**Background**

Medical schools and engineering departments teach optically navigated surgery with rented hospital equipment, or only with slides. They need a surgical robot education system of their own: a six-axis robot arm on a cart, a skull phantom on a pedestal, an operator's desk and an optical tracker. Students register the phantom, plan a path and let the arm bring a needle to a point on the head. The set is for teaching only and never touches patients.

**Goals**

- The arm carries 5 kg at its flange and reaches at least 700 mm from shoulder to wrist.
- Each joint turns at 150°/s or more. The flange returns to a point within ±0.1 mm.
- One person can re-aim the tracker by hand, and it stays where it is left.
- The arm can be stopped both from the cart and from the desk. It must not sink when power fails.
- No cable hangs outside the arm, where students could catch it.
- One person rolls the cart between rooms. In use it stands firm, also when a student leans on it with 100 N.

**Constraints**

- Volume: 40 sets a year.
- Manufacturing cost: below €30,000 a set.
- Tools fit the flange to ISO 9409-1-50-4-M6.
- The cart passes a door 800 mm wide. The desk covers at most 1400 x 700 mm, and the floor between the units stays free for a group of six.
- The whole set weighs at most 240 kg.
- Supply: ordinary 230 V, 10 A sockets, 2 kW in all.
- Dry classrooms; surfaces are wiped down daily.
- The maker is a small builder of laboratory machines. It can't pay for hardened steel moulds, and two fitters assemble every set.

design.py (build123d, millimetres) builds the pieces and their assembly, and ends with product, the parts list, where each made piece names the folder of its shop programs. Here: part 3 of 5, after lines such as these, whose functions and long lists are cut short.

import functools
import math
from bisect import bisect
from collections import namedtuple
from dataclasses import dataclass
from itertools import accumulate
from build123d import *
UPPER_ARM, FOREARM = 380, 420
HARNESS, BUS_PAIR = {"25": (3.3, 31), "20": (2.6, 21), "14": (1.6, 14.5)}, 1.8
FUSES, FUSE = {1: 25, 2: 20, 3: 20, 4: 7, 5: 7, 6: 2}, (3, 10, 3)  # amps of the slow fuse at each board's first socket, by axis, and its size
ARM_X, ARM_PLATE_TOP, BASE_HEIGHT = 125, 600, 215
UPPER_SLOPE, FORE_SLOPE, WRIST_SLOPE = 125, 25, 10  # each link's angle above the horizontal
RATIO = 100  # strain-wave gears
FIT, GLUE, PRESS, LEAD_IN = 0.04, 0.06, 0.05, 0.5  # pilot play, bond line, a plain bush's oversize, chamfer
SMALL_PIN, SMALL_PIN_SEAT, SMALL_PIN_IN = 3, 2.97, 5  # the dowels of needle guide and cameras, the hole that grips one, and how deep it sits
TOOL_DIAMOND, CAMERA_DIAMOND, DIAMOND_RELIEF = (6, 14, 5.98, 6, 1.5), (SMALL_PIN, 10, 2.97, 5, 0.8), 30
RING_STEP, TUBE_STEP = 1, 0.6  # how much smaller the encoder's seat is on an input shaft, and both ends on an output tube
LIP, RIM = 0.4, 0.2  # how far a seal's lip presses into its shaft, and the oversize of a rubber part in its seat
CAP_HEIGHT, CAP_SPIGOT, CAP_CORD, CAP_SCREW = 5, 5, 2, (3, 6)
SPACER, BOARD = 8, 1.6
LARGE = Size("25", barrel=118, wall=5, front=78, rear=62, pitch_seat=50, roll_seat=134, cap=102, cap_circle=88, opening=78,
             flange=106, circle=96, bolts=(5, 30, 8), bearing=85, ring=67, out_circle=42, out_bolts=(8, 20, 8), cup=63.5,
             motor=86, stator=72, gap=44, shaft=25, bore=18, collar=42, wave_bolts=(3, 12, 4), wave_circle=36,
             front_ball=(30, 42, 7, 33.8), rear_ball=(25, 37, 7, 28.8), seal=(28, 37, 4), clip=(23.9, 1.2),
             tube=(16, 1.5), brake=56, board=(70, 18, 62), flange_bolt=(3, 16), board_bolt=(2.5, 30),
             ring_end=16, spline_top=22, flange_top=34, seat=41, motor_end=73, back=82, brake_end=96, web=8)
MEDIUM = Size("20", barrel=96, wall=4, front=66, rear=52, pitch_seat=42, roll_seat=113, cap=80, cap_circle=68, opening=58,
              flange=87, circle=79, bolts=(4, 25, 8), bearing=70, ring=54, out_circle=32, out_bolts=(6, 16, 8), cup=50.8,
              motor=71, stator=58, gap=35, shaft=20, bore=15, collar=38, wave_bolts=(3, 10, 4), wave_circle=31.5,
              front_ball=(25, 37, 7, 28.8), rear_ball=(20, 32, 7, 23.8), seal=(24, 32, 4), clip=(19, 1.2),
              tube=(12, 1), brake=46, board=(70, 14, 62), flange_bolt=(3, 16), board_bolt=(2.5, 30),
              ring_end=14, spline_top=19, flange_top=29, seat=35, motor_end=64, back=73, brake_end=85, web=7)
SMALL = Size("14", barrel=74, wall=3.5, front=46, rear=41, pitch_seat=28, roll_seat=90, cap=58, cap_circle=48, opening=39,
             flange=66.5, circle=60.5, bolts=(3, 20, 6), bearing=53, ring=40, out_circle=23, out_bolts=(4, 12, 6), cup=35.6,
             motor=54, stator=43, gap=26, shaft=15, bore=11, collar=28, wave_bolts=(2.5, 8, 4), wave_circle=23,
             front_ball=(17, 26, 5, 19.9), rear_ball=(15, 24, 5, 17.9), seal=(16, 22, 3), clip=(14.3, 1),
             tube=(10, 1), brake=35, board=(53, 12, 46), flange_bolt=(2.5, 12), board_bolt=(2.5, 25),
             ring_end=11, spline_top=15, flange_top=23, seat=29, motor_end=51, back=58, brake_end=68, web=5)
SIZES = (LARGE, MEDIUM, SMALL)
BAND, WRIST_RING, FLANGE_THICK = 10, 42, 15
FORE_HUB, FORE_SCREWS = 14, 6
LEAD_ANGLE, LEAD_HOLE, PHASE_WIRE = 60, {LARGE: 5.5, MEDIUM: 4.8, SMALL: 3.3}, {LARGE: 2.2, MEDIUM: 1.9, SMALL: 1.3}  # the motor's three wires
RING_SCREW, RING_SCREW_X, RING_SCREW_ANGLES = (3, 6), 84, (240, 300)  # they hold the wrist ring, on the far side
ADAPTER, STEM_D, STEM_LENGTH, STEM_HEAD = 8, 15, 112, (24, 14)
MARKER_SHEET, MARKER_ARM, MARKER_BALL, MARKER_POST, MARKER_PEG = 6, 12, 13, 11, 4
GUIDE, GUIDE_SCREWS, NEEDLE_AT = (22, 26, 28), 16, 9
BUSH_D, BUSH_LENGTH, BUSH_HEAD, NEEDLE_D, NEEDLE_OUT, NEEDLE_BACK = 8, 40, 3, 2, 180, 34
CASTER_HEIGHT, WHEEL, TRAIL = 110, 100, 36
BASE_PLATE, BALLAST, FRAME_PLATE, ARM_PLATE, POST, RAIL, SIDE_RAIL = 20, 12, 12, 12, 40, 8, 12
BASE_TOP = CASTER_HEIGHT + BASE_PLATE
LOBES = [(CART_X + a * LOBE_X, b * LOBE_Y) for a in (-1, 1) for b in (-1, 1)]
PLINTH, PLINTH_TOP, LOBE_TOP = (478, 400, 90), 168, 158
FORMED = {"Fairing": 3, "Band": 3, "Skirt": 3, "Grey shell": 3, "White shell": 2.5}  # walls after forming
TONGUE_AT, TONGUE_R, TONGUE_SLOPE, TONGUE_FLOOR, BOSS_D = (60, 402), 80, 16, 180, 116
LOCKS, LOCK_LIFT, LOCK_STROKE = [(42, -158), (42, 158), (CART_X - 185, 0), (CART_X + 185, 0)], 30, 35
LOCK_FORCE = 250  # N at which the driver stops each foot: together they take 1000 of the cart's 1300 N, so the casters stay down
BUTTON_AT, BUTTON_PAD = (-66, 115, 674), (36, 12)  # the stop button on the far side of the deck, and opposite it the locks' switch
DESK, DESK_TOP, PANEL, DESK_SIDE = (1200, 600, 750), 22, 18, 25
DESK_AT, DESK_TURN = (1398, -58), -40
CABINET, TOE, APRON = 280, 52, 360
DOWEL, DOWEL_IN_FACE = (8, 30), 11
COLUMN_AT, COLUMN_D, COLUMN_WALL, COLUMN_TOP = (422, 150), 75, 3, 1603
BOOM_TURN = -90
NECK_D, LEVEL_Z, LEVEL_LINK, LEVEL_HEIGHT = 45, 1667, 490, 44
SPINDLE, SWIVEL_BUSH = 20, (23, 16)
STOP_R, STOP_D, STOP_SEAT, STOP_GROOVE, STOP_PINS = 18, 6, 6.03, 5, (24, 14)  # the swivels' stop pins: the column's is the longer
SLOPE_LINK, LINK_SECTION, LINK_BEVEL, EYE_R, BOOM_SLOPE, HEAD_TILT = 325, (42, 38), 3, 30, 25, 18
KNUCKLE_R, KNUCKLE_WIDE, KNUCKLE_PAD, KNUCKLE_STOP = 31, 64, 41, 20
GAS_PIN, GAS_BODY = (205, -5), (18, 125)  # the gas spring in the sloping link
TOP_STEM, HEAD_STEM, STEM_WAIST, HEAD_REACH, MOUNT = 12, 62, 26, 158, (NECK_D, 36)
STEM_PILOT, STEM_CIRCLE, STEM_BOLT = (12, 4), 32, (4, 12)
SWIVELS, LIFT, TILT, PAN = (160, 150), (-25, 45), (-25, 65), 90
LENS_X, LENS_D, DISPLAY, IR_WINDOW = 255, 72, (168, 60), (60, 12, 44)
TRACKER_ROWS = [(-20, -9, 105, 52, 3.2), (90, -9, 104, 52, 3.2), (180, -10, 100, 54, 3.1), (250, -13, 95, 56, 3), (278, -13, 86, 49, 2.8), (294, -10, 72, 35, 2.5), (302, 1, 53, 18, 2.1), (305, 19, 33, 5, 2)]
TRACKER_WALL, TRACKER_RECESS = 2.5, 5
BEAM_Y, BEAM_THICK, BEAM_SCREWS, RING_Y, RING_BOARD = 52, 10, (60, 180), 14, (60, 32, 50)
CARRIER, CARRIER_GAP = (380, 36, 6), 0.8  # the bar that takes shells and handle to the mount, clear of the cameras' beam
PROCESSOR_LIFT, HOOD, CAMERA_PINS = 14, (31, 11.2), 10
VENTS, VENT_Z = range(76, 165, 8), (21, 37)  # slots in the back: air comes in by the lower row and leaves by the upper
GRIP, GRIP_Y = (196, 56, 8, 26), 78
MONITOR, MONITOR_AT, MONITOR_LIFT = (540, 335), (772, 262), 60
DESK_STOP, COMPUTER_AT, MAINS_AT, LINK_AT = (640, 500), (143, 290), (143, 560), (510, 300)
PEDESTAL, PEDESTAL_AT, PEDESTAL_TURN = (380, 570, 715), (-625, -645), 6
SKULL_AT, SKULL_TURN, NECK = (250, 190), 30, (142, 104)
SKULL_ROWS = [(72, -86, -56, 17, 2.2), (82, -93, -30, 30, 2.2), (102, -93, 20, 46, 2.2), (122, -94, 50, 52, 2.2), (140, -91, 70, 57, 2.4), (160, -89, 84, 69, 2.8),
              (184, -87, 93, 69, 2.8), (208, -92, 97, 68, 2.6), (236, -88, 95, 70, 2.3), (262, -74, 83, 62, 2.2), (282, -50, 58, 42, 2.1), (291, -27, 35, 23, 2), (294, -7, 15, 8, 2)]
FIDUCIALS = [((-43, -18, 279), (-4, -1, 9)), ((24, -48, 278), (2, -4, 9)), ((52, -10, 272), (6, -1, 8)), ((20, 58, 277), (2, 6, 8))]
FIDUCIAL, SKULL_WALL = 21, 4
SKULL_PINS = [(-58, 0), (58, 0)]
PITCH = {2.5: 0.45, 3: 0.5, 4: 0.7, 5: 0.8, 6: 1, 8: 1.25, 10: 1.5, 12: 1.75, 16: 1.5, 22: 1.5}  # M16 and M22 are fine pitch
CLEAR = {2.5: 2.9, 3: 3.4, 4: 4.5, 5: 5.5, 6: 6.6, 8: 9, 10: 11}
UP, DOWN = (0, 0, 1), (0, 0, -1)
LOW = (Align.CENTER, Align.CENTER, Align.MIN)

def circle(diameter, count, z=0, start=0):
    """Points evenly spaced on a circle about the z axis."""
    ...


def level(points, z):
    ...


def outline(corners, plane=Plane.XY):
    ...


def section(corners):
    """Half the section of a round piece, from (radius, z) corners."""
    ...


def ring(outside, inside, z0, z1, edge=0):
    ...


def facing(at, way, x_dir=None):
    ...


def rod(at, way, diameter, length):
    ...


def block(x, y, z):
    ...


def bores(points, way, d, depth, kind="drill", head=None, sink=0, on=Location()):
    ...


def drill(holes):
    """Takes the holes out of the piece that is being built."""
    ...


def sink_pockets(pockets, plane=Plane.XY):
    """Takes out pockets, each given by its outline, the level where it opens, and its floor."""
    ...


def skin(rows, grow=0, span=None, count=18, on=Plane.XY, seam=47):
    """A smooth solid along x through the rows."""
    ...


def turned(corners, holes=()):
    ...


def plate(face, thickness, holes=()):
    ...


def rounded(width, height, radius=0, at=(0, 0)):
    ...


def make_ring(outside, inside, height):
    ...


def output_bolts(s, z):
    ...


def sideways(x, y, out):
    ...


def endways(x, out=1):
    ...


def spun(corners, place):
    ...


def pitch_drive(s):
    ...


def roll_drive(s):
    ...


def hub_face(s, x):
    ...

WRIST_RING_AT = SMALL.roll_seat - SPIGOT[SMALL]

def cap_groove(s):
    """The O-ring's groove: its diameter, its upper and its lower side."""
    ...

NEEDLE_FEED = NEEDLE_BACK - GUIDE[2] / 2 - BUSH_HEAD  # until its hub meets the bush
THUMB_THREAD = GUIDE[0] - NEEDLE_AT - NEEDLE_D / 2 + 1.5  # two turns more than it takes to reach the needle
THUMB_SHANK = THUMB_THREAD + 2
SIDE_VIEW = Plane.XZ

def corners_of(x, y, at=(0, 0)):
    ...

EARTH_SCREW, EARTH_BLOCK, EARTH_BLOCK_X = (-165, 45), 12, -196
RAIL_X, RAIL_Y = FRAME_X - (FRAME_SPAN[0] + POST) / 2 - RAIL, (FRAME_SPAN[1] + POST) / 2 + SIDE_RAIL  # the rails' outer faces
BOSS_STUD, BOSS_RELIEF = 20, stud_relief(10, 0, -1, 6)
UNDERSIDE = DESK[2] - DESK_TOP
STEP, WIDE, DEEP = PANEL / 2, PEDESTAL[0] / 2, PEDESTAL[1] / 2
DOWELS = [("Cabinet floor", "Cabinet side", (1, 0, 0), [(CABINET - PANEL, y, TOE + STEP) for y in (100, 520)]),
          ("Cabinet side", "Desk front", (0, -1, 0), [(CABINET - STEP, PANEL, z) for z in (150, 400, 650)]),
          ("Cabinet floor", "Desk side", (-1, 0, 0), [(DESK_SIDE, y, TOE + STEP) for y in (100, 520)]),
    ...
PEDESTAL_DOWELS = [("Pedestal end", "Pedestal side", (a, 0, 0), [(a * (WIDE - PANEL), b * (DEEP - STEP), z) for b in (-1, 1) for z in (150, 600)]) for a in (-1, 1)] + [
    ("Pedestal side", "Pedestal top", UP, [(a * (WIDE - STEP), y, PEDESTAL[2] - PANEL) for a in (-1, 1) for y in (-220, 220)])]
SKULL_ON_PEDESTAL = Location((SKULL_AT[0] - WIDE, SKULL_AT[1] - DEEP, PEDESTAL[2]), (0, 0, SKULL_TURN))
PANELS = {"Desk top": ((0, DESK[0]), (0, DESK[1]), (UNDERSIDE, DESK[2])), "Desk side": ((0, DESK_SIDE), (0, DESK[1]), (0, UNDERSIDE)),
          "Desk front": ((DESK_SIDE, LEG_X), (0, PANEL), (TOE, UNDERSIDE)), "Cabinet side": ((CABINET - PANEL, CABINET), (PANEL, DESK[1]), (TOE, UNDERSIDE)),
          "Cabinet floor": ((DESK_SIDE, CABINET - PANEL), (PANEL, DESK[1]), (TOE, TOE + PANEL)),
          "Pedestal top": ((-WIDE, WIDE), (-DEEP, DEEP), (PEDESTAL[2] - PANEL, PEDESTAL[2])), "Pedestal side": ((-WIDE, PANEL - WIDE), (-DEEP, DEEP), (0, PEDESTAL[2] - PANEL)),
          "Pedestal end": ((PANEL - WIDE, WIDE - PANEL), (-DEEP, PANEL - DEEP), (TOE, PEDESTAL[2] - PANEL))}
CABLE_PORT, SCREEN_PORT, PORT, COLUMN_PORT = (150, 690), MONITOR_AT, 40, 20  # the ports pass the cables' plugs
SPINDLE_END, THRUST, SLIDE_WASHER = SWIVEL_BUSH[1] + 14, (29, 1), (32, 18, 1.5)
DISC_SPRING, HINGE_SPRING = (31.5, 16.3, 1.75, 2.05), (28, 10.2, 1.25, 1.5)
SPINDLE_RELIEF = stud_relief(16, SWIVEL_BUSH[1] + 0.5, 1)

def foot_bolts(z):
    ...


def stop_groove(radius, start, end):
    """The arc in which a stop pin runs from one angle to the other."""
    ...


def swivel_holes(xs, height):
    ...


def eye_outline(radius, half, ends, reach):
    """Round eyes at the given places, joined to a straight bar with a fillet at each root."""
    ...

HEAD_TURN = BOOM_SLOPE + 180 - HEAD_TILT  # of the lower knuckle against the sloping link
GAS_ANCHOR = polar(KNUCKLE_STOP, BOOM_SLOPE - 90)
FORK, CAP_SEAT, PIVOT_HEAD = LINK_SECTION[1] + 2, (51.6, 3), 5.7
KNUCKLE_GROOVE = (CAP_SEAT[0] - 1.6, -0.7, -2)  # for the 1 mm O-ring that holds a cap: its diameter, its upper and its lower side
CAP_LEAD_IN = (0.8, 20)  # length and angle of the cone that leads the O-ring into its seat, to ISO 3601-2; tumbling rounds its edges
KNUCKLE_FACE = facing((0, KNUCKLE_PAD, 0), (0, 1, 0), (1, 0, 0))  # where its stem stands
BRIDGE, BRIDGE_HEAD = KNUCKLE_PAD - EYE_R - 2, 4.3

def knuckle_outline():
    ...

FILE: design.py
def knuckle_holes():
    side, cheek = KNUCKLE_WIDE / 2, (KNUCKLE_WIDE - FORK) / 2
    floor = side - CAP_SEAT[1]
    return (bores([(0, 0, floor)], DOWN, 8.4, cheek, head=(HINGE_SPRING[0] + 0.5, PIVOT_HEAD)) + bores([(0, 0, -floor)], UP, 8, cheek, "tap") + bores([(0, -KNUCKLE_STOP, floor)], DOWN, STOP_SEAT, 2 * floor, "ream")
            + bores(foot_bolts(0), DOWN, CLEAR[4], BRIDGE, on=KNUCKLE_FACE))


def bridge_holes():
    """From inside the fork: the seat of the stem's pilot, and the room for its screws' heads."""
    return bores([(0, 0, -BRIDGE)], UP, STEM_PILOT[0], BRIDGE, "ream", on=KNUCKLE_FACE) + bores(foot_bolts(-BRIDGE), UP, 7.5, BRIDGE_HEAD, "blind", on=KNUCKLE_FACE)


def knuckle_seats():
    return [(Face(Wire.make_circle(CAP_SEAT[0] / 2)), s * KNUCKLE_WIDE / 2, s * (KNUCKLE_WIDE / 2 - CAP_SEAT[1])) for s in (1, -1)]


def knuckle_lead_in(side):
    (length, angle), r, face = CAP_LEAD_IN, CAP_SEAT[0] / 2, KNUCKLE_WIDE / 2
    return [(0, side * face), (r + length * math.tan(math.radians(angle)), side * face), (r, side * (face - length)), (0, side * (face - length))]


@functools.cache
def make_knuckle():
    with BuildPart() as part:
        extrude(knuckle_outline(), KNUCKLE_WIDE / 2, both=True)
        add(block((-40, 40), (-40, EYE_R + 2), (-FORK / 2, FORK / 2)), mode=Mode.SUBTRACT)
        sink_pockets(knuckle_seats())
        for side in (1, -1):
            revolve(section(knuckle_lead_in(side)), Axis.Z, mode=Mode.SUBTRACT)
        drill(knuckle_holes() + bridge_holes())
    return part.part


def knuckle_cap_profile():
    r, low = (CAP_SEAT[0] - 0.2) / 2, 0.2 - CAP_SEAT[1]
    return [(0, 3), (KNUCKLE_R - 1, 3, 1.5), (KNUCKLE_R - 1, 0), (r, 0), (r, low, -0.2), (12, low), (12, 1), (0, 1)]


@functools.cache
def make_knuckle_cap():
    groove, top, low = KNUCKLE_GROOVE
    with BuildPart() as part:
        revolve(section(knuckle_cap_profile()), Axis.Z)
        revolve(section(ring(CAP_SEAT[0], groove, low, top)), Axis.Z, mode=Mode.SUBTRACT)
    return part.part


BEAM_BACK = BEAM_Y + BEAM_THICK
CARRIER_BACK = BEAM_BACK + CARRIER_GAP + CARRIER[2]
MOUNT_LENGTH = HEAD_REACH - CARRIER_BACK
MOUNT_SCREWS = corners_of(28, 20)


def mount_outline():
    return outline([(-MOUNT[0] / 2, -MOUNT[0] / 2, MOUNT[0] / 2), (MOUNT_LENGTH, -MOUNT[0] / 2), (MOUNT_LENGTH, MOUNT[0] / 2), (-MOUNT[0] / 2, MOUNT[0] / 2, MOUNT[0] / 2)])


def mount_pockets():
    return [(stop_groove(STOP_R, -PAN, PAN), 0, STOP_GROOVE), (outline(rounded(42, 30, 7, (46, 0))), MOUNT[1], 8)]


def mount_holes():
    return swivel_holes([0], MOUNT[1]) + bores([(MOUNT_LENGTH, y, MOUNT[1] / 2 + z) for y, z in MOUNT_SCREWS], (-1, 0, 0), 4, 14, "blind tap")


def make_mount():
    with BuildPart() as part:
        extrude(mount_outline(), MOUNT[1], dir=UP)
        sink_pockets(mount_pockets())
        drill(mount_holes())
    return part.part


# ================================================================ tracker: x along it, y = 0 its face, z up
GRIP_TOP, GRIP_SCREW, CABLE_IN = -53, GRIP[0] / 2 + 10, -29
SOCKET_BOSS, TRACKER_PLUG = (94, 105), (7, 125)  # the boss in which the shells trap the socket; its plug's diameter and end


def face_recess(grow):
    """The hollow of the face, from which the two lens pods rise."""
    def rim(y, half):
        return (Pos(0, y, 0) * outline(rounded(2 * LENS_X - 20, 2 * half, 12), SIDE_VIEW)).outer_wire()
    top = LENS_D / 2 + 2 - 2 * grow
    pods = [Solid.make_cone(top, top + 2 * 11, 11, Plane((a * LENS_X, -2, 0), z_dir=(0, 1, 0))) for a in (-1, 1)]
    return Solid.make_loft([rim(TRACKER_RECESS + grow, 31 + grow / 2), rim(-1, 37 + grow * 1.5)], True).cut(*pods).solids().sort_by(SortBy.VOLUME)[-1]

@functools.cache
def make_tracker_shell(side):
    wall = TRACKER_WALL
    with BuildPart() as part:
        if side < 0:
            add(make_tracker_shell(1).mirror(Plane.YZ))
        else:
            outside = skin(TRACKER_ROWS, count=44)
            room = skin(TRACKER_ROWS, -wall, (-10, 296), 30).cut(face_recess(wall), block((-30, 310), (-20, wall + 1), (-70, 70)))
            pads = [*(rod((x, CARRIER_BACK, 0), (0, 1, 0), 12, 50) for x in BEAM_SCREWS), block((GRIP[0] / 2 - 14, GRIP_SCREW + 10), (GRIP_Y - 13, GRIP_Y + 13), (-60, -38))]
            add(outside)
            add(block((0.1, 310), (0, 120), (-70, 70)), mode=Mode.INTERSECT)
            add([room.cut(*pads), face_recess(0)], mode=Mode.SUBTRACT)
            add([block((GRIP[0] / 2 - 13, GRIP_SCREW + 9), (GRIP_Y - 12, GRIP_Y + 12), (GRIP_TOP, -42)), block((0.1, 8), SOCKET_BOSS, (CABLE_IN - 8, CABLE_IN + 8))])
            add([block((x - 1.5, x + 1.5), (85, 110), [s * z for z in VENT_Z]) for x in VENTS for s in (-1, 1)], mode=Mode.SUBTRACT)
            add([block((0, MOUNT[0] / 2 + 0.4), (BEAM_BACK, 120), (-MOUNT[1] / 2 - 0.4, MOUNT[1] / 2 + 0.4)), block((0, 8), (0, 12), (-4, 4)),
                 block((GRIP[0] / 2 - 14, GRIP_SCREW + 10), (GRIP_Y - 13, GRIP_Y + 13), (GRIP_TOP - 8, GRIP_TOP))], mode=Mode.SUBTRACT)
            extrude(Pos(0, 0, IR_WINDOW[2]) * outline(rounded(IR_WINDOW[0] + 0.4, IR_WINDOW[1] + 0.4, 4), SIDE_VIEW), 4, dir=(0, 1, 0), mode=Mode.SUBTRACT)
            drill(bores([(LENS_X, 0, 0)], (0, 1, 0), LENS_D - 8, 14, head=(LENS_D + 0.4, 2)) + bores([(GRIP_SCREW, GRIP_Y, GRIP_TOP)], UP, 3.2, 13)
                  + bores([(x, 110, 0) for x in BEAM_SCREWS], (0, -1, 0), CLEAR[4], 110 - CARRIER_BACK, head=(8, 106 - CARRIER_BACK)) + bores([(0, 110, CABLE_IN)], (0, -1, 0), 9.2, 30))
    return part.part


def make_tracker_socket():  # with its plug, which passes the boom's hollow spindles
    inner, outer, (plug, end) = SOCKET_BOSS[0] - 0.1, SOCKET_BOSS[1] + 0.1, TRACKER_PLUG
    return turned([(0, inner - 6), (4.5, inner - 6), (4.5, inner - 2), (6, inner - 2), (6, inner), (4.5, inner), (4.5, outer), (6, outer), (6, outer + 2, -LEAD_IN),
                   (plug / 2, outer + 2), (plug / 2, end, -1), (0, end)])


def make_lens_window():  # both kinds of window are black to the eye and clear to 850 nm
    return plate(Face(Wire.make_circle(LENS_D / 2)), 2)


def make_small_window():
    return plate(outline(rounded(*IR_WINDOW[:2], 4)), 3)


def make_display():
    return plate(outline(rounded(*DISPLAY, 2)), 3)


def beam_outline():
    return eye_outline(RING_BOARD[2] / 2 + 4, 18, [(-LENS_X, 0), (LENS_X, 0)], rounded(2 * LENS_X, 36))


def camera_screws(z):
    return [(a * LENS_X, b * 10, z) for a in (-1, 1) for b in (-1, 1)]


def ring_posts(z):
    return [(a * LENS_X, b * RING_BOARD[2] / 2, z) for a in (-1, 1) for b in (-1, 1)]


def processor_screws(z):
    return [(a * 72, 0, z) for a in (-1, 1)]


def camera_pins(z, sides=(-1, 1)):
    """Side -1 is each camera's inner pin, a dowel; side 1 its outer one, a diamond pin."""
    return [(a * (LENS_X + b * CAMERA_PINS), 0, z) for a in (-1, 1) for b in sides]


def beam_holes():
    top = BEAM_THICK
    return (bores(level(MOUNT_SCREWS, top), DOWN, CLEAR[4], top, head=(7.5, 4.5)) + bores(camera_pins(top), DOWN, SMALL_PIN_SEAT, SMALL_PIN_IN, "blind ream")
            + bores(camera_screws(top), DOWN, CLEAR[3], top) + bores(ring_posts(top) + processor_screws(top), DOWN, 3, top, "tap"))


def carrier_holes():
    top = CARRIER[2]
    return bores(level(MOUNT_SCREWS, top), DOWN, CLEAR[4], top) + bores([(a * x, 0, top) for a in (-1, 1) for x in BEAM_SCREWS], DOWN, 4, top, "tap")


def make_carrier():
    return plate(outline(rounded(*CARRIER[:2], 8)), CARRIER[2], carrier_holes())


def make_beam():
    return plate(beam_outline(), BEAM_THICK, beam_holes())


@functools.cache
def make_camera():
    with BuildPart() as part:
        extrude(outline(rounded(29, 29, 2)), 24, dir=UP)
        revolve(section([(0, 24), (12, 24), (12, 28), (14, 28), (14, 43), (12, 43), (11, 41), (0, 42)]), Axis.Z)
        drill(bores([(0, y, 0) for y in (-10, 10)], UP, 3, 7) + bores(circle(2 * CAMERA_PINS, 2), UP, SMALL_PIN, SMALL_PIN_IN + 1))
    return part.part


def make_hood():  # it grips the lens and presses on the window, so that no light of the lamps reaches the lens
    return make_ring(HOOD[0], 28 - RIM, HOOD[1])


@functools.cache
def make_light_ring():
    return turned(ring(*RING_BOARD[:2], 0, BOARD), bores(circle(RING_BOARD[2], 2, 0, 90), UP, 3.2, BOARD))


def make_processor():
    with BuildPart() as part:
        Box(156, 30, 2, align=LOW)
        Box(126, 46, 16, align=LOW)
        drill(bores(processor_screws(2), DOWN, CLEAR[3], 2))
    return part.part


def grip_outline():
    wide, drop, bar = GRIP[0] / 2, GRIP[1], GRIP[2]
    half = [(wide - bar, 0), (GRIP_SCREW + 8, 0), (GRIP_SCREW + 8, -4), (wide, -4, 3.5), (wide - 4, -drop, 38)]
    inner = [(wide - bar - 4, bar - drop, 30)]
    return outline([*half, *((-c[0], *c[1:]) for c in [*reversed(half), *inner]), *inner])


def grip_holes():
    return bores([(a * GRIP_SCREW, 0, GRIP[3] / 2) for a in (-1, 1)], (0, -1, 0), CLEAR[4], 5)


def make_grip():
    return plate(grip_outline(), GRIP[3], grip_holes())


# ================================================================ phantom: it looks toward -y
def egg(at, radii, turn=(0, 0, 0)):
    return Location(at, turn) * Solid.make_sphere(1).rotate(Axis.Y, 90).transform_geometry(Matrix([[radii[0], 0, 0, 0], [0, radii[1], 0, 0], [0, 0, radii[2], 0], [0, 0, 0, 1]]))


def fiducial_places():
    return [facing(at, way) for at, way in FIDUCIALS]


def skull_hollows(grow):
    """The orbits, the hollows under the cheekbones and the temples."""
    hollows = (((32, -88, 188), (23, 36, 20), -12), ((58, -62, 132), (17, 30, 20), 0), ((76, -36, 212), (11, 38, 26), 0))
    return [egg((s * x, y, z), [radius + grow for radius in radii], (0, s * lean, 0)) for (x, y, z), radii, lean in hollows for s in (-1, 1)]


def make_skull():
    upright = Plane((0, 0, 0), x_dir=UP, z_dir=(-1, 0, 0))
    r, top, wall = NECK[0] / 2, NECK[1], SKULL_WALL
    with BuildPart() as part:
        add(skin(SKULL_ROWS, count=26, on=upright, seam=0))
        revolve(section([(0, 0), (r, 0, 2), (r, top - 8, 12), (r - 22, top + 6), (r - 30, top + 35), (0, top + 35)]), Axis.Z)
        add(skull_hollows(0), mode=Mode.SUBTRACT)
        extrude(Pos(0, -66, 0) * outline([(0, 176, 3), (-17, 142, 7), (0, 147, 2), (17, 142, 7)], SIDE_VIEW), 40, dir=(0, -1, 0), mode=Mode.SUBTRACT)  # nose
        bite = skin(SKULL_ROWS, -1.8, (100, 130), 5, upright, 0)
        gaps = block((-34, 34), (-110, -55), (114, 116)).fuse(*(block((x - 0.6, x + 0.6), (-110, -55), (105, 125)) for x in range(-28, 29, 7)))
        add(gaps.cut(bite), mode=Mode.SUBTRACT)  # teeth
        throat = [(0, -1), (r - wall, -1), (r - wall, top - 13), (r - 24, top + 2), (r - 34, top + 30), (0, top + 30)]
        room = skin(SKULL_ROWS, -wall, (92, 284), 18, upright, 0).cut(*skull_hollows(wall), block((-22, 22), (-110, -62), (138, 180)))
        add([room, spun(throat, Location())], mode=Mode.SUBTRACT)
        add([block((x - 10, x + 10), (y - 8, y + 8), (0, 24)) for x, y in SKULL_PINS])
        add([spun([(0, -10), (9, -10), (9, 0), (0, 0)], at) for at in fiducial_places()])
        drill([h for at in fiducial_places() for h in bores([(0, 0, 12)], DOWN, 5, 19, head=(18.5, 12), on=at)] + bores(level(SKULL_PINS, 0), UP, DOWEL[0] + 0.3, 20))
    return part.part


def fiducial_profile():
    return [(0, -6), (2.35, -6, -0.4), (2.35, 0), (9, 0), (9, 4), (3.5, 9), (3.5, FIDUCIAL - 6.3), (1.5, FIDUCIAL - 6.3), (1.5, FIDUCIAL, -0.3), (0, FIDUCIAL)]


@functools.cache
def make_fiducial():
    return turned(fiducial_profile())


# ================================================================ where everything stands
def point(place, *local):
    return (place * Pos(*local)).position


def way(place, local=UP):
    return [round(v, 6) for v in point(place, *local) - place.position]


def upright(points):
    return [Pos(*p) for p in points]


def inverted(points):
    return [Location(p, (180, 0, 0)) for p in points]


SHOULDER = Location((ARM_X, 0, ARM_PLATE_TOP + BASE_HEIGHT), (0, 90, 0))
UPPER = Location(SHOULDER.position, (0, -UPPER_SLOPE, 0))
ELBOW = Location(point(UPPER, UPPER_ARM, 0, 0), (0, -FORE_SLOPE, 0))
WRIST = Location(point(ELBOW, FOREARM, 0, 0), (0, -WRIST_SLOPE, 0))
# A drive: its joint, size, the cartridge's place, its output ring's place, the body that carries its stator and the one on its output.
Drive = namedtuple("Drive", "joint size at out case output")
DRIVES = {1: Drive("base", LARGE, SHOULDER * roll_drive(LARGE), SHOULDER * roll_drive(LARGE), "shoulder", "cart"),
          2: Drive("shoulder", LARGE, SHOULDER * pitch_drive(LARGE), UPPER * pitch_drive(LARGE), "shoulder", "upper arm"),
          3: Drive("elbow", MEDIUM, ELBOW * pitch_drive(MEDIUM), UPPER * Pos(UPPER_ARM, 0, 0) * pitch_drive(MEDIUM), "elbow", "upper arm"),
          4: Drive("forearm roll", MEDIUM, ELBOW * roll_drive(MEDIUM), ELBOW * roll_drive(MEDIUM), "elbow", "forearm"),
          5: Drive("wrist", SMALL, WRIST * pitch_drive(SMALL), ELBOW * Pos(FOREARM, 0, 0) * pitch_drive(SMALL), "wrist", "forearm"),
          6: Drive("flange", SMALL, WRIST * roll_drive(SMALL), WRIST * roll_drive(SMALL), "wrist", "tool")}
PITCH_AXIS = {LARGE: 2, MEDIUM: 3, SMALL: 5}
MODULES = {LARGE: SHOULDER, MEDIUM: ELBOW, SMALL: WRIST}
CAPS = {s: [MODULES[s] * sideways(0, s.rear, 1), link * hub_face(s, x)] for s, link, x in ((LARGE, UPPER, 0), (MEDIUM, UPPER, UPPER_ARM), (SMALL, ELBOW, FOREARM))}
RING = WRIST * endways(WRIST_RING_AT)
TOOL = DRIVES[6].at * Pos(0, 0, FLANGE_THICK)
MARKER = TOOL * Pos(0, 0, ADAPTER + STEM_LENGTH)
BLOCK = MARKER * Pos(0, 0, MARKER_SHEET)
NEEDLE = BLOCK * facing((0, 0, NEEDLE_AT), (1, 0, 0), UP)
SIDES = [facing((TONGUE_AT[0], s * RAIL_Y, TONGUE_AT[1]), (0, s, 0), (1, 0, 0)) for s in (-1, 1)]
LOCK_SWITCH = Pos(BUTTON_AT[0], -BUTTON_AT[1], BUTTON_AT[2])
BENCH = Location((*DESK_AT, 0), (0, 0, DESK_TURN))
STAND = BENCH * Location((*PEDESTAL_AT, 0), (0, 0, PEDESTAL_TURN)) * Pos(WIDE, DEEP, 0)
SKULL = STAND * SKULL_ON_PEDESTAL
SCREEN = BENCH * Pos(*MONITOR_AT, DESK[2] + MONITOR_LIFT + MONITOR[1] / 2)
CLIP_HEIGHT, CLIP_ROWS = UNDERSIDE - CABLE_PORT[1], (200, 240, 300)  # the cables' runs under the desk top
DESK_GROMMETS = [facing((CABINET, *CABLE_PORT), (1, 0, 0)), facing((*SCREEN_PORT, UNDERSIDE), DOWN)]
DESK_CLIPS = [*(facing((560, y, UNDERSIDE), DOWN, (1, 0, 0)) for y in CLIP_ROWS), facing((CABINET - PANEL, MAINS_AT[1], 520), (-1, 0, 0), UP),
              facing((CABINET - PANEL, 388, CABLE_PORT[1] + 9), (-1, 0, 0), (0, 1, 0))]
COLUMN = BENCH * Pos(*COLUMN_AT)
LEVEL = COLUMN * Location((0, 0, LEVEL_Z), (0, 0, BOOM_TURN))
HINGE = LEVEL * Location((LEVEL_LINK, 0, -THRUST[1] - TOP_STEM - KNUCKLE_PAD), (90, 0, 0))
SLOPE = HINGE * Rot(0, 0, -BOOM_SLOPE)
GAS = SLOPE * facing((*GAS_PIN, 0), UP, Vector(GAS_ANCHOR) - Vector(GAS_PIN))
KNUCKLES = [HINGE, SLOPE * Location((SLOPE_LINK, 0, 0), (0, 0, HEAD_TURN))]
SWIVEL_AT = [LEVEL * Pos(0, 0, -THRUST[1]), LEVEL * Pos(LEVEL_LINK, 0, -THRUST[1]), KNUCKLES[1] * facing((0, KNUCKLE_PAD + HEAD_STEM, 0), (0, 1, 0), (-1, 0, 0))]
SWIVEL_SEAT = THRUST[1] + SWIVEL_BUSH[1]
HEAD = SWIVEL_AT[2] * Pos(0, 0, THRUST[1])
TRACKER = HEAD * facing((HEAD_REACH, 0, MOUNT[1] / 2), DOWN, (0, -1, 0))
BEAM = TRACKER * Location((0, BEAM_BACK, 0), (90, 0, 0))


def board_place(axis):
    return DRIVES[axis].at * Location((0, 0, -DRIVES[axis].size.board_level), (180, 0, 0))


# ================================================================ what the product's description is made from
WHITE, GREY, DARK, LILAC, IVORY, BLACK = "#f1f2f5", "#7f839b", "#54566c", "#eceaf4", "#eadcb4", "#26262a"
ALU, CAST, STEEL, FREE_CUTTING = "aluminium 6061-T6", "aluminium A356", "mild steel S235", "free-cutting steel 11SMnPb30"
Rating = namedtuple("Rating", "watts brake average peak front rear")  # the motor's power; N m of the brake, and of the gear on average and at peaks; ball bearings
RATINGS = {LARGE: Rating(450, 1.8, 140, 200, 6806, 6805), MEDIUM: Rating(250, 1, 64, 107, 6805, 6804), SMALL: Rating(100, 0.4, 14, 36, 6803, 6802)}
BOARDS = {LARGE: "Drive board", MEDIUM: "Elbow board", SMALL: "Wrist board"}
SPEED, EFFICIENCY = 180, 0.75  # degrees a second at a joint, where its motor runs at 3000 rpm; of a gear
GRAMS = {"Output ring": (400, 230, 100), "Roller race": (285, 175, 82), "Circular spline": (440, 250, 120), "Flexspline": (34, 21, 10), "Wave generator": (150, 72, 22),
         "Stator": (450, 235, 95), "Rotor": (132, 64, 24), "Brake": (175, 110, 50), "Brake disc": (45, 29, 16), "Motor encoder ring": (15, 12, 9), "Joint encoder ring": (5, 3, 2),
         "Circlip": (1.9, 1.3, 0.7)}


def rated(s):
    """N m that a joint gives all day: its motor's torque through the gear."""
    return min(math.floor(RATINGS[s].watts / math.radians(SPEED) * EFFICIENCY), RATINGS[s].average)


def copies(name, first=1, last=None):
    return [f"{name}-{k}" for k in range(first, (last or first) + 1)]


def each(name, count):
    return copies(name, 1, count)


def of(axis, name, count=1):
    """A drive's copies of a piece that the two drives of its module share."""
    k = (axis - 1) % 2
    return copies(f"{name} {DRIVES[axis].size.name}", k * count + 1, (k + 1) * count)


def shared(axis, name, count=1):
    return copies(name, (axis - 1) * count + 1, axis * count)


def board_of(axis):
    return f"{BOARDS[DRIVES[axis].size]}-{2 - axis % 2}"


def sockets_of(axis):
    return shared(axis, "Harness socket", 2) if axis < 5 else shared(axis - 4, "Wrist socket", 2)


def fuse_of(axis):
    return f"Fuse {FUSES[axis]} A-{sum(FUSES[a] == FUSES[axis] for a in range(1, axis + 1))}"


def on_board(axis):
    """The pieces that are soldered to a drive's board: those toward the motor, and those away from it."""
    return shared(axis, "Read head") + (shared(axis - 4, "Key socket") if axis > 4 else []), [*sockets_of(axis), fuse_of(axis)]


def made(name, material, finish, **more):
    return {name: {"folder": name.lower().replace(" ", "_"), "material": material, "finish": finish, **more}}


def bought(name, what, finish=None, grams=None, material=None, **more):
    return {name: {"bought": what, **{k: v for k, v in (("finish", finish), ("grams", grams), ("material", material)) if v}, **more}}


def thread(d, start, end, male=False):
    return {"male": male, "d": d, "pitch": PITCH[d], "from": list(start), "to": list(end)}


def stud(d, z0, z1, male=True):
    return thread(d, (0, 0, z0), (0, 0, z1), male)


def socket_screw(name, d, length):
    return bought(name, f"ISO4762 M{d}x{length}")


def hardened_pin(name, length):
    return bought(name, f"hardened dowel pin ISO 8734 {STOP_D} m6 x {length}", "steel", round(0.22 * length), "bearing steel 100Cr6")


def diamond_pin(name, size, grams):
    return bought(name, "hardened diamond locating pin {} m6 x {}, head {} x {}".format(*size), "steel", grams, "bearing steel 100Cr6")


def module_pieces(s):
    watts, hold, _, _, front, rear = RATINGS[s]
    n, gear = s.name, f"strain wave reducer size {s.name}, {RATIO}:1, with crossed roller bearing"
    motor, brake = f"frameless servo motor {s.stator} mm 48 V {watts} W", f"spring-applied brake 48 V {hold} N m"
    taps = [thread(s.out_bolts[0], p, (*p[:2], -s.ring_end)) for p in output_bolts(s, 0)]
    weighed = lambda name, what, finish, material="steel", **more: bought(f"{name} {n}", what, finish, GRAMS[name][SIZES.index(s)], material, **more)
    large = (f"deep groove ball bearing {front}, 30x42x7", "steel", 12, "bearing steel 100Cr6")
    return [weighed("Output ring", gear, "steel", "bearing steel 100Cr6", threads=taps), weighed("Roller race", gear, "steel", "bearing steel 100Cr6"),
            bought(f"Output seal {n}", gear, "black rubber", 1, "rubber NBR"), weighed("Circular spline", gear, "blackened steel", "ductile iron"),
            weighed("Flexspline", gear, "steel", "alloy steel 42CrMo4"), weighed("Wave generator", gear, "steel", "bearing steel 100Cr6"),
            weighed("Stator", motor, "copper"), weighed("Rotor", motor, "blackened steel"), weighed("Brake", brake, "zinc steel"), weighed("Brake disc", brake, "blackened steel"),
            weighed("Motor encoder ring", f"magnetic encoder ring, bore {s.shaft - RING_STEP}", "blackened steel"),
            weighed("Joint encoder ring", f"absolute magnetic encoder ring 19 bit, bore {s.tube[0] - TUBE_STEP:g}", "blackened steel"),
            *(bought(f"Bearing {part} {n}", f"BEARING {rear}") for part in ("inner", "outer")),
            *(bought(f"Front bearing {part} {n}", *(large if s is LARGE else [f"BEARING {front}"])) for part in ("inner", "outer")),
            bought(f"Shaft seal {n}", "radial lip seal {}x{}x{}".format(*s.seal), "black rubber", 2, "rubber NBR"),
            bought(f"Circlip {n}", f"circlip DIN 471 {s.shaft}", "blackened steel", GRAMS["Circlip"][SIZES.index(s)], "spring steel", flexible=True),
            bought(f"Tube bush {n}", f"polymer plain bush {s.tube[0]}x{s.bore}x8", "#d8c890 plastic", 1, "acetal (POM)"),
            bought(f"Lead sleeve {n}", f"silicone sleeve {LEAD_HOLE[s]} mm", "white rubber", 0.1, "silicone"), bought(f"Grommet {n}", f"rubber grommet for a {s.tube[0] + 3} mm hole", "black rubber", 1, "rubber EPDM"),
            bought(f"Cap seal {n}", f"ORING {cap_groove(s)[0]:g}x{CAP_CORD}"),
            socket_screw(f"Gear screw {n}", *s.bolts[:2]), socket_screw(f"Output screw {n}", *s.out_bolts[:2]), socket_screw(f"Wave screw {n}", *s.wave_bolts[:2]),
            socket_screw(f"Flange screw {n}", *s.flange_bolt), socket_screw(f"Board screw {n}", *s.board_bolt),
            made(f"Motor housing {n}", FREE_CUTTING, "blackened steel"), made(f"Rear flange {n}", FREE_CUTTING, "blackened steel"), made(f"Input shaft {n}", "steel C45", "steel"),
            made(f"Output tube {n}", ALU, "aluminium"), made(f"Cap {n}", "ABS", f"{GREY} plastic")]


def all_pieces():
    paint, plastic = (lambda colour: f"{colour} paint"), (lambda colour: f"{colour} plastic")
    spindle_thread, caster, lock, screen = stud(16, SPINDLE_RELIEF[1], SPINDLE_END), "twin-wheel caster 100 mm with brake, M12 stem", "electric floor lock, self-locking linear actuator 24 V 500 N, 700 N at stall, with hand release", "monitor 24 inch with stand"
    gas = "gas spring 8/18, stroke 60, 550 N"
    rows = [row for s in SIZES for row in module_pieces(s)] + [
        *(made(name, CAST, paint(WHITE)) for name in ("Shoulder housing", "Elbow housing", "Wrist housing", "Upper link", "Forearm")),
        made("Base", ALU, paint(WHITE)), made("Roll band", ALU, paint(DARK)), made("Wrist ring", ALU, paint(GREY)), made("Forearm hub", ALU, "aluminium"),
        *(made(name, ALU, "black anodised aluminium") for name in ("Tool flange", "Adapter", "Tool stem", "Marker frame", "Optical beam", "Fiducial post")), made("Guide block", ALU, "aluminium"),
        made("Marker post", "stainless steel 303", "stainless steel"), made("Guide bush", "stainless steel 303", "stainless steel"),
        made("Thumbscrew", "stainless steel 303", "stainless steel", threads=[stud(4, 0, THUMB_THREAD)]),
        *(made(name, "FR4", "green plastic") for name in (*BOARDS.values(), "Light ring")),
        bought("Read head", "dual-track magnetic encoder read head 3.3 V with self-powered turn counter", "black plastic", 1),
        bought("Harness socket", "keyed round plug and socket 9 mm, 2 x 30 A + 2 signal", "#d8b020 plastic", 2), bought("Wrist socket", "keyed round plug and socket 7 mm, 2 x 12 A + 2 signal", "#d8b020 plastic", 1),
        *(bought(f"Fuse {amps} A", f"slow SMD fuse 10 x 3, 72 V {amps} A", "white plastic", 0.3) for amps in dict.fromkeys(FUSES.values())),
        bought("Key socket", "latching socket for a flat cable, 4 x 0.5 mm", "#e8dcc0 plastic", 0.1), bought("Ring screw", "ISO7380 M{}x{}".format(*RING_SCREW), "stainless steel"),
        bought("Board spacer", "spacer sleeve 5x2.7x8", "brass", 1, "brass C360"), socket_screw("Cap screw", *CAP_SCREW), bought("Forearm screw", "ISO10642 M4x12", "stainless steel"),
        bought("Teach key", "miniature push button 7 mm, 24 V", "white plastic", 1), bought("Tool socket", "tool socket M8, 48 V 2 A and CAN, with terminator", "black plastic", 4), bought("Socket cap", "push-in rubber cap for an M8 socket", "black rubber", 0.3, "rubber EPDM"),
        diamond_pin("Tool dowel", TOOL_DIAMOND, 2.7), bought("Stem dowel", "ISO2338 3x10"), bought("Guide dowel", "ISO2338 3x16"), socket_screw("Adapter screw", 6, 16), socket_screw("Stem screw", 4, 16), socket_screw("Guide screw", 3, 30),
        *(bought(name, "retro-reflective marker ball 13 mm", "#6a6a6c plastic", 1) for name in ("Marker ball", "Fiducial ball")),
        bought("Needle", "blunt needle 2 x 215, tip rounded to 0.9 mm", "stainless steel", 7, "stainless steel 304"),
        made("Base plate", STEEL, paint(GREY)), made("Earth block", STEEL, paint(GREY)), *(made(name, STEEL, paint(DARK)) for name in ("Ballast", "Frame floor", "Frame head", "Frame post", "Rear rail", "Side rail", "Arm plate")),
        made("Skirt", "ABS", plastic(DARK)), made("Fairing", "ABS", plastic(WHITE)), made("Band", "ABS", plastic(GREY)),
        *(made(f"{hand} {name} shell", "ABS", plastic(colour)) for hand in ("Right", "Left") for name, colour in (("grey", GREY), ("white", WHITE))),
        made("Shell post", ALU, "aluminium", threads=[stud(8, -SIDE_RAIL, -2.65)]), made("Side boss", ALU, paint(GREY), threads=[stud(10, -BOSS_STUD, BOSS_RELIEF[2])]),
        *(made(f"{hand} {name}", "PA12", finish) for hand in ("Right", "Left") for name, finish in (("deck", paint(GREY)), ("nose rib", plastic(WHITE)))),
        made("Handle", "PA12", paint(GREY)), made("Rear panel", "PA12", paint(DARK)), made("Hook", STEEL, paint(BLACK)),
        *(bought(name, "ISO7089 M10") for name in ("Ballast washer", "Plate washer")), socket_screw("Ballast bolt", 10, 80), socket_screw("Plate bolt", 10, 25), socket_screw("Foot bolt", 8, 30), bought("Foot dowel", "ISO2338 6x16"),
        bought("Skirt screw", "ISO7380 M5x12"), bought("Band screw", "ISO7380 M5x16"), bought("Earth screw", "ISO7380 M5x10"), socket_screw("Panel screw", 5, 14), socket_screw("Hook screw", 5, 16),
        socket_screw("Deck screw", 5, 20), bought("Nose screw", "ISO7380 M5x16"), bought("Handle screw", "TAPPING 4.2x22"), bought("Fan screw", "TAPPING 4.2x35"), socket_screw("Unit screw", 4, 10),
        socket_screw("Handle bolt", 5, 30), bought("Handle washer", "large washer ISO 7093 5", "zinc steel", 1.5, "steel"), bought("Socket screw", "TAPPING 2.9x9.5"),
        bought("Caster stem", caster, "zinc steel", 120, "steel", threads=[stud(12, CASTER_HEIGHT, CASTER_HEIGHT + 18)]),
        bought("Caster fork", caster, "#c9ccd2 plastic", 260, "PA6"), bought("Caster wheels", caster, "#dcdfe6 plastic", 330, "PA6"),
        bought("Floor lock", lock, paint(BLACK), 650, "aluminium", threads=[stud(12, CASTER_HEIGHT, CASTER_HEIGHT + 18)]), bought("Lock foot", lock, paint(DARK), 300, "steel"),
        bought("Cover spacer", "hexagon spacer M5x35, male and female", "zinc steel", 22, "steel",
               threads=[stud(5, -8, 0), stud(5, PLINTH_TOP - BASE_TOP - FORMED["Fairing"] - 12, PLINTH_TOP - BASE_TOP - FORMED["Fairing"], False)]),
        bought("Earth lug", "ring terminal M5 for a 1.5 mm2 earth wire", "brass", 2, "copper"), bought("Earth lock washer", "toothed lock washer DIN 6797 A 5.3", "zinc steel", 0.2, "steel"),
        bought("Earth stud", "potential equalisation connector DIN 42801", "black plastic", 25, "brass", threads=[stud(12, -EARTH_BLOCK, 0)]),
        bought("Foam tape", "acrylic foam mounting tape 25 x 25", "grey foam", 1, "foam"),
        bought("Stop button", "emergency stop button 22 mm, two channels, 24 V", "#c0281e plastic", 35, threads=[stud(22, -30, 0)]),
        bought("Lock switch", "hold-to-run rocker switch 22 mm, 24 V", "black plastic", 25, threads=[stud(22, -30, 0)]),
        bought("Lock driver", f"four-channel actuator driver 24 V 5 A, each channel cut off at the current of {LOCK_FORCE} N", "aluminium", 150, "aluminium"),
        bought("Button nut", "ring nut M22x1.5", "black plastic", 2, "PA6", threads=[stud(22, 0, 5, False)]), bought("Fan", "fan 80 mm 24 V 2 W", "black plastic", 80),
        bought("Mains inlet", "IEC 60320 C14 inlet with switch, fuses and filter, 230 V 10 A", "black plastic", 110), bought("Network socket", "RJ45 and safety link panel socket", "black plastic", 20),
        bought("Controller", "robot motion controller 24 V 40 W", "aluminium", 2200, "aluminium"), bought("Power supply", "power supply 230 V to 48 V 1500 W", "aluminium", 2300, "aluminium"),
        bought("Logic supply", "power supply 230 V to 24 V 200 W", "aluminium", 450, "aluminium"), bought("Safety unit", "safety relay with two contactors 48 V 40 A and two contacts 24 V 6 A", "#d8b020 plastic", 700),
        bought("Brake chopper", "brake chopper 48 V with 200 W resistor", "aluminium", 500, "aluminium"),
        *(made(name, "MDF", paint(LILAC)) for name in PANELS), *(made(name, STEEL, paint(LILAC)) for name in ("Leg upright", "Leg runner", "Leg rail", "Leg lug")),
        *(bought(name, "TAPPING 4.8x19") for name in ("Leg screw", "Lug screw")), bought("Desk foot", "levelling foot 60 mm with screw-in sleeve", "#b4b2bc plastic", 90, threads=[stud(12, TOE, TOE + PANEL - 1) | {"pitch": -2.5}]),
        *(bought(name, "fluted beech dowel 8 x 30", "beech", 1, "beech") for name in ("Dowel", "Skull pin")),
        bought("Monitor", screen, plastic(BLACK), 3000), bought("Monitor stand", screen, plastic(BLACK), 1300), bought("Computer", "desktop computer 230 V 300 W with powered tracker port", plastic(BLACK), 6500),
        bought("Desk mains inlet", "power strip with IEC 60320 C14 mains inlet, switch and fuse, 230 V 10 A", "black plastic", 350),
        bought("Link box", "self-adhesive surface box with RJ45 and safety link sockets", "white plastic", 45), bought("Desk grommet", f"rubber grommet for a {PORT} mm hole", "grey rubber", 6, "rubber EPDM"),
        bought("Column grommet", f"rubber grommet for a {COLUMN_PORT} mm hole", "grey rubber", 1, "rubber EPDM"),
        bought("Desk clip", "self-adhesive stand-off cable clip", "white plastic", 3, "PA6"), bought("Boom clip", "self-adhesive cable clip 4 mm", "white plastic", 1, "PA6"),
        made("Backing plate", STEEL, "zinc steel"), socket_screw("Column bolt", 8, 45),
        *(made(name, ALU, paint(LILAC)) for name in ("Column foot", "Column", "Level link", "Sloping link", "Knuckle", "Tracker mount", "Tracker handle")),
        made("Link cover", "aluminium 5052-H32", paint(LILAC)), made("Knuckle cap", "ABS", plastic(LILAC)),
        *(made(name, material, paint(LILAC), threads=[spindle_thread]) for name, material in (("Column head", "steel C45"), ("Top stem", "steel C45"), ("Head stem", ALU))),
        bought("Cover screw", "ISO7380 M3x8", "stainless steel"), bought("Thrust washer", "friction washer 20x29x1", "black plastic", 1, "phenolic laminate"),
        bought("Swivel bush", "steel-backed PTFE plain bush 20x23x15", "zinc steel", 11, "steel"), bought("Swivel washer", "steel-backed PTFE thrust washer 18x32x1.5", "zinc steel", 6, "steel"),
        bought("Disc spring", "disc spring DIN 2093 A 31.5x16.3x1.75, free height 2.45", "blackened steel", 8, "spring steel"),
        bought("Hinge spring", "disc spring DIN 2093 28x10.2x1.25, free height 2.05", "blackened steel", 5, "spring steel"),
        bought("Swivel nut", "all-metal self-locking thin nut M16x1.5", "zinc steel", 18, "steel", threads=[stud(16, 0, 8, False)]), socket_screw("Stem bolt", *STEM_BOLT),
        hardened_pin("Column stop", STOP_PINS[0]), hardened_pin("Swivel stop", STOP_PINS[1]), hardened_pin("Hinge stop", 55), bought("Cap ring", f"ORING {KNUCKLE_GROOVE[0]:g}x1"),
        bought("Pivot bush", "steel-backed plain bush 8x10x30", "zinc steel", 6, "steel"), bought("Gas spring pin", "ISO2338 6x35"),
        bought("Gas cylinder", gas, paint(BLACK), 120, "steel"), bought("Gas rod", gas, "chrome", 50, "steel"),
        bought("Friction washer", "friction washer 8x33x1", "black plastic", 1, "phenolic laminate"), socket_screw("Pivot screw", 8, 55), socket_screw("Beam screw", 4, 25), socket_screw("Shell screw", 4, 10),
        made("Shell carrier", ALU, "aluminium"), bought("Beam washer", "ISO7089 M4"), bought("Camera dowel", "ISO2338 3x10"), bought("Lens hood", "rubber lens hood for a 28 mm lens", "black rubber", 2, "rubber EPDM"),
        diamond_pin("Camera diamond pin", CAMERA_DIAMOND, 0.5),
        bought("Processor spacer", f"nylon hexagon spacer M3x{PROCESSOR_LIFT}, male and female", "white plastic", 0.4, "PA6", threads=[stud(3, -8, 0), stud(3, PROCESSOR_LIFT - 12, PROCESSOR_LIFT, False)]),
        bought("Tracker socket", f"push-pull panel socket with {TRACKER_PLUG[0]} mm plug, 24 V 2 A and data", "chrome", 9, "brass C360"),
        bought("Camera", "global-shutter camera 5 V with lens and 850 nm filter", paint(BLACK), 110, "aluminium", threads=[thread(3, (0, y, 0), (0, y, 7)) for y in (-10, 10)]),
        bought("Camera screw", "ISO7380 M3x16"), bought("Tracker screw", "ISO7380 M3x8"), bought("Grip screw", "TAPPING 4.2x16"),
        bought("Ring spacer", "hexagon spacer M3x38, male and female", "brass", 7, "brass C360", threads=[stud(3, -8, 0), stud(3, BEAM_Y - RING_Y - 12, BEAM_Y - RING_Y, False)]),
        bought("Processor", "image processing module 24 V 10 W", "aluminium", 160, "aluminium"), bought("Display", "status display 7 inch 5 V with cover glass", plastic(BLACK), 60),
        *(made(f"{hand} tracker shell", "PA12", paint(LILAC)) for hand in ("Right", "Left")), *(made(name, "acrylic", plastic("#18181a")) for name in ("Lens window", "Small window")),
        made("Skull", "PA12", paint(IVORY))]
    return {name: piece for row in rows for name, piece in row.items()}


def cap_of(s, k):
    """A cap with its O-ring and screws: k = 1 on the module, 2 on the link."""
    first = 4 * SIZES.index(s) + 2 * k - 1
    return [f"Cap {s.name}-{k}", f"Cap seal {s.name}-{k}", *copies("Cap screw", first, first + 1)]


STOP_PIN = {1: "Column stop-1", 2: "Swivel stop-1", 3: "Swivel stop-2"}


def swivel(k):
    """What turns with a swivel's spindle."""
    return [STOP_PIN[k], *(f"{name}-{k}" for name in ("Thrust washer", "Swivel washer", "Disc spring", "Swivel nut"))]


def knuckle(k):
    return [f"Knuckle-{k}", f"Pivot screw-{k}", f"Hinge spring-{k}", f"Hinge stop-{k}", *copies("Stem bolt", 4 * k - 3, 4 * k),
            *(c for name in ("Friction washer", "Knuckle cap", "Cap ring") for c in copies(name, 2 * k - 1, 2 * k))]

def all_bodies():
    bodies = {"cart": ["Base plate-1"], "shoulder": ["Shoulder housing-1", *cap_of(LARGE, 1)], "upper arm": ["Upper link-1", *cap_of(LARGE, 2), *cap_of(MEDIUM, 2)],
              "elbow": ["Elbow housing-1", "Roll band-1", *cap_of(MEDIUM, 1)], "forearm": ["Forearm-1", "Forearm hub-1", *each("Forearm screw", FORE_SCREWS), *cap_of(SMALL, 2)],
              "wrist": ["Wrist housing-1", "Wrist ring-1", "Tool socket-1", "Socket cap-1", *each("Ring screw", 2), *each("Teach key", 3), *cap_of(SMALL, 1)],
              "tool": ["Tool flange-1", "Tool dowel-1", *each("Stem dowel", 2), *each("Guide dowel", 2), "Adapter-1", "Tool stem-1", "Marker frame-1", "Guide block-1", "Guide bush-1",
                       *each("Adapter screw", 4), *each("Stem screw", 2), *each("Guide screw", 2), *each("Marker post", 4), *each("Marker ball", 4)],
              "thumbscrew": ["Thumbscrew-1"], "needle": ["Needle-1"],
              "level link": ["Level link-1", "Link cover-1", *each("Cover screw", 6), *each("Swivel bush", 2)], "upper knuckle": ["Top stem-1", *swivel(2), *knuckle(1)],
              "sloping link": ["Sloping link-1", "Gas spring pin-1", *each("Pivot bush", 2), *each("Boom clip", 2)], "gas cylinder": ["Gas cylinder-1"], "gas rod": ["Gas rod-1"],
              "lower knuckle": ["Head stem-1", *swivel(3), *knuckle(2)],
              "tracker": ["Tracker mount-1", "Swivel bush-3", "Shell carrier-1", "Optical beam-1", "Processor-1", "Tracker socket-1", "Right tracker shell-1", "Left tracker shell-1", "Small window-1", "Display-1", "Tracker handle-1",
                          *(c for name, n in (("Beam screw", 4), ("Camera", 2), ("Camera screw", 4), ("Ring spacer", 4), ("Light ring", 2), ("Tracker screw", 6), ("Shell screw", 4),
                                              ("Lens window", 2), ("Grip screw", 2), ("Beam washer", 4), ("Camera dowel", 2), ("Camera diamond pin", 2), ("Lens hood", 2), ("Processor spacer", 2)) for c in each(name, n))]}
    for a, d in DRIVES.items():
        s, some = d.size, lambda *names: [c for name in names for c in of(a, name)]
        bodies[d.case] += [*some("Roller race", "Output seal", "Circular spline", "Motor housing", "Rear flange", "Stator", "Brake", "Shaft seal", "Lead sleeve", "Front bearing outer", "Bearing outer"),
                           *of(a, "Gear screw", s.bolts[2]), *of(a, "Flange screw", 3), *of(a, "Board screw", 3), board_of(a),
                           *sum(on_board(a), []), *shared(a, "Board spacer", 3)]
        bodies[d.output] += [*some("Output ring", "Flexspline", "Output tube", "Joint encoder ring"), *of(a, "Output screw", s.out_bolts[2])]
        bodies[f"{d.joint} rotor"] = [*some("Input shaft", "Wave generator", "Rotor", "Brake disc", "Motor encoder ring", "Circlip", "Tube bush", "Front bearing inner", "Bearing inner"), *of(a, "Wave screw", 4)]
    for s, a in PITCH_AXIS.items():
        bodies[DRIVES[a].output].append(f"Grommet {s.name}-1")
    for k in range(1, 5):
        bodies |= {f"caster {k}": [f"Caster fork-{k}"], f"wheel {k}": [f"Caster wheels-{k}"], f"lock {k}": [f"Lock foot-{k}"]}
    return bodies


def dowel_joins(joints, first, copy_of):
    ends = [(edge, face, p) for edge, face, _, points in joints for p in points]
    return [[f"Dowel-{first + k}", copy_of(name, p), "glue"] for k, (edge, face, p) in enumerate(ends) for name in (edge, face)]


DESK_DOWELS = sum(len(joint[3]) for joint in DOWELS)


def all_joins():
    joins = []

    def join(how, one, *others):
        joins.extend([other, one, how] for other in others)
    for a in DRIVES:
        one = lambda name: of(a, name)[0]
        join("press", one("Motor housing"), one("Shaft seal"), one("Front bearing outer"))
        join("press", one("Rear flange"), one("Bearing outer"), one("Lead sleeve"))
        join("glue", one("Motor housing"), one("Stator"))
        join("press", one("Input shaft"), one("Front bearing inner"), one("Bearing inner"), one("Tube bush"))
        join("glue", one("Input shaft"), one("Rotor"), one("Motor encoder ring"))  # retaining compound, each against its shoulder; the encoder's ring comes off warm
        join("glue", one("Output tube"), one("Output ring"), one("Joint encoder ring"))
        join("solder", board_of(a), *sum(on_board(a), []))
    join("press", "Upper link-1", "Grommet 25-1", "Grommet 20-1")
    join("press", "Forearm-1", "Grommet 14-1")
    join("press", "Backing plate-1", "Column grommet-1")
    join("glue", "Elbow housing-1", "Roll band-1")
    join("glue", "Wrist ring-1", *each("Teach key", 3))
    join("glue", "Wrist housing-1", "Tool socket-1")
    join("press", "Tool socket-1", "Socket cap-1")
    join("press", "Tool stem-1", *each("Stem dowel", 2), *each("Guide dowel", 2))
    join("press", "Adapter-1", "Tool dowel-1")  # its lands face along the pitch circle: the spigot centres, the pin only clocks
    join("glue", "Marker frame-1", *each("Marker post", 4))
    join("glue", "Guide block-1", "Guide bush-1")
    join("press", "Base-1", *each("Foot dowel", 2))
    for k in range(1, 5):
        for name in ("Marker", "Fiducial"):
            join("press", f"{name} post-{k}", f"{name} ball-{k}")
        join("press", f"Knuckle-{(k + 1) // 2}", f"Cap ring-{k}")  # a cap is prised off for setting the friction
        join("weld", f"Frame post-{k}", "Frame floor-1", "Frame head-1", f"Side rail-{2 - k % 2}", *(each("Rear rail", 2) if k < 3 else []))  # MAG fillet welds
    for k, hand in enumerate(("Right", "Left")):
        for shell in ("grey", "white"):
            join("glue", f"{hand} {shell} shell-1", *copies("Foam tape", 4 * k + 1, 4 * k + 4))
        join("glue", f"{hand} white shell-1", f"{hand} nose rib-1")
        join("glue", f"{hand} tracker shell-1", f"Lens window-{k + 1}")
        join("press", f"Camera-{k + 1}", f"Lens hood-{k + 1}")
        join("weld", f"Leg upright-{k + 1}", "Leg runner-1", "Leg rail-1")  # MAG, ground flush
        join("glue", f"Knuckle-{k + 1}", f"Hinge stop-{k + 1}")  # in one cheek only, so that the fork can close
    join("weld", "Leg rail-1", *each("Leg lug", 2))  # MAG
    join("weld", "Leg upright-1", *copies("Leg lug", 3, 4))
    join("glue", "Right tracker shell-1", "Small window-1", "Display-1")  # to one shell only, so that the other comes off
    join("press", "Optical beam-1", *each("Camera dowel", 2), *each("Camera diamond pin", 2))  # a diamond pin goes in with its lands across the beam
    join("press", "Sloping link-1", *each("Pivot bush", 2), "Gas spring pin-1")
    join("glue", "Sloping link-1", *each("Boom clip", 2))
    join("weld", "Base plate-1", "Earth block-1")  # MAG
    join("glue", "Rear panel-1", "Hook-1")  # against turning on its screw
    join("press", "Cabinet side-1", "Desk grommet-1")
    join("press", "Desk top-1", "Desk grommet-2")
    join("glue", "Desk top-1", *each("Desk clip", 3))
    join("glue", "Cabinet side-1", "Link box-1", *copies("Desk clip", 4, 5))
    join("rests", "Desk top-1", "Monitor stand-1")
    join("rests", "Cabinet floor-1", "Computer-1", "Desk mains inlet-1")
    join("glue", "Column-1", "Column foot-1", "Column head-1")  # structural adhesive on the spigots
    join("press", "Level link-1", *each("Swivel bush", 2))
    join("press", "Tracker mount-1", "Swivel bush-3")
    for k, stem in enumerate(("Column head-1", "Top stem-1", "Head stem-1")):
        join("glue", stem, STOP_PIN[k + 1])  # retaining compound
    join("glue", "Pedestal top-1", *each("Skull pin", 2))
    join("rests", "Pedestal top-1", "Skull-1")
    join("glue", "Skull-1", *each("Fiducial post", 4))
    pedestal_copy = lambda name, p: f"{name}-{1 + (p[0] > 0 if name == 'Pedestal side' else p[1] > 0 and name == 'Pedestal end')}"
    return joins + dowel_joins(DOWELS, 1, lambda name, p: f"{name}-1") + dowel_joins(PEDESTAL_DOWELS, DESK_DOWELS + 1, pedestal_copy)


def hinge(name, on, moves, place, axis=None, **more):
    return {"name": name, "type": "hinge", "on": on, "moves": moves, "at": list(place.position), "axis": axis or way(place), **more}


def all_joints():
    across = [0, 1, 0]
    bent = lambda limit, drawn: [-limit - drawn, limit - drawn]
    # The read heads count whole turns without power. The controller keeps these ranges, keeps the arm off cart, phantom and its own links, and holds the tool to 250 mm/s near people.
    joints = [hinge("base", "cart", "shoulder", DRIVES[1].at, list(UP), range=[-360, 360]), hinge("shoulder", "shoulder", "upper arm", DRIVES[2].at, across, range=bent(135, 90 - UPPER_SLOPE)),
              hinge("elbow", "upper arm", "elbow", DRIVES[3].at, across, range=bent(150, UPPER_SLOPE - FORE_SLOPE)), hinge("forearm roll", "elbow", "forearm", DRIVES[4].at, range=[-360, 360]),
              hinge("wrist", "forearm", "wrist", DRIVES[5].at, across, range=bent(180, FORE_SLOPE - WRIST_SLOPE)), hinge("flange", "wrist", "tool", DRIVES[6].at, range=[-360, 360])]
    joints += [hinge("thumbscrew", "tool", "thumbscrew", BLOCK * Pos(0, 0, GUIDE[0] - 4), range=[0, 360 * math.ceil(THUMB_SHANK / PITCH[4])], pitch=PITCH[4], comes_out=True) | {"type": "screw"},
               hinge("needle", "tool", "needle", NEEDLE, range=[-NEEDLE_FEED, NEEDLE_OUT + GUIDE[2]], comes_out=True, after={"thumbscrew": 360}, holds_by=["Thumbscrew-1", "Needle-1"]) | {"type": "slide"}]
    joints += [hinge(f"{d.joint} rotor", d.case, f"{d.joint} rotor", d.at * Pos(0, 0, -d.size.front_wall), joints[a - 1]["axis"]) for a, d in DRIVES.items()]
    joints += [hinge("column swivel", "cart", "level link", SWIVEL_AT[0], range=[-SWIVELS[0], SWIVELS[0]], holds_by=["Thrust washer-1", "Level link-1"]),
               hinge("boom swivel", "level link", "upper knuckle", SWIVEL_AT[1], range=[-SWIVELS[1], SWIVELS[1]], after={"head pan": PAN},  # turned end on, the tracker passes the column
                     holds_by=["Thrust washer-2", "Level link-1"]),
               hinge("boom lift", "upper knuckle", "sloping link", HINGE, range=list(LIFT), holds_by=["Friction washer-2", "Sloping link-1"]),
               hinge("head tilt", "sloping link", "lower knuckle", KNUCKLES[1], range=list(TILT), holds_by=["Friction washer-4", "Sloping link-1"]),
               hinge("head pan", "lower knuckle", "tracker", SWIVEL_AT[2], range=[-PAN, PAN], holds_by=["Thrust washer-3", "Tracker mount-1"]),
               hinge("gas spring swing", "sloping link", "gas cylinder", GAS),
               {"name": "gas spring", "type": "slide", "on": "gas cylinder", "moves": "gas rod", "at": list(point(GAS, GAS_BODY[1], 0, 0)), "axis": way(GAS, (1, 0, 0))}]
    for k, (x, y) in enumerate(LOBES, 1):
        joints += [hinge(f"caster {k}", "cart", f"caster {k}", Pos(x, y, CASTER_HEIGHT - 20)), hinge(f"wheel {k}", f"caster {k}", f"wheel {k}", Pos(x - TRAIL, y, WHEEL / 2), across)]
    return joints + [{"name": f"lock {k}", "type": "slide", "on": "cart", "moves": f"lock {k}", "at": [*p, CASTER_HEIGHT - 30], "axis": list(DOWN), "range": [0, LOCK_STROKE]} for k, p in enumerate(LOCKS, 1)]


def all_stops():
    pairs = [("column swivel", (-SWIVELS[0], SWIVELS[0]), STOP_PIN[1], "Level link-1"), ("boom swivel", (-SWIVELS[1], SWIVELS[1]), STOP_PIN[2], "Level link-1"),
             ("boom lift", LIFT, "Hinge stop-1", "Sloping link-1"), ("head tilt", TILT, "Hinge stop-2", "Sloping link-1"), ("head pan", (-PAN, PAN), STOP_PIN[3], "Tracker mount-1"),
             ("thumbscrew", [0], "Thumbscrew-1", "Needle-1"), ("needle", [-NEEDLE_FEED], "Needle-1", "Guide bush-1"),
             *((f"lock {k}", (0, LOCK_STROKE), f"Lock foot-{k}", f"Floor lock-{k}") for k in range(1, len(LOCKS) + 1))]
    return [{"joint": joint, "at": end, "between": list(between)} for joint, ends, *between in pairs for end in ends]


def cable(d, *stations, finish="black rubber"):
    """A cable through (body, place, local points...) stations, with every corner bent to a radius."""
    corners = [(body, point(place, *p)) for body, place, *points in stations for p in points]
    runs = [b[1] - a[1] for a, b in zip(corners, corners[1:])]
    through = [(*corners[0], runs[0])]
    for k, (body, at) in enumerate(corners[1:-1]):
        before, after = runs[k], runs[k + 1]
        back = min(max(3.5 * d * math.tan(math.radians(before.get_angle(after) / 2)), d), *(run.length * (0.97 if end else 0.48) for run, end in ((before, k == 0), (after, k == len(runs) - 2))))
        through += [(body, at - before.normalized() * back, before), (body, at + after.normalized() * back, after)]
    through.append((*corners[-1], runs[-1]))
    return {"d": d, "finish": finish, "through": [[body, [round(v, 2) for v in at], [round(v, 3) for v in run.normalized()]] for body, at, run in through]}


def harness(size, *stations):
    """Two power cores with the bus pair between them. A station is (body, place, the way across its cores, local points...)."""
    d = HARNESS[size][0]
    step = (d + BUS_PAIR) / 2 + 0.3
    return [cable(core, *((body, place, *(Vector(p) + Vector(across) * side * step for p in points)) for body, place, across, *points in stations), finish=f"{colour} plastic")
            for core, side, colour in ((d, -1, "#c0281e"), (BUS_PAIR, 0, "#d8b020"), (d, 1, BLACK))]
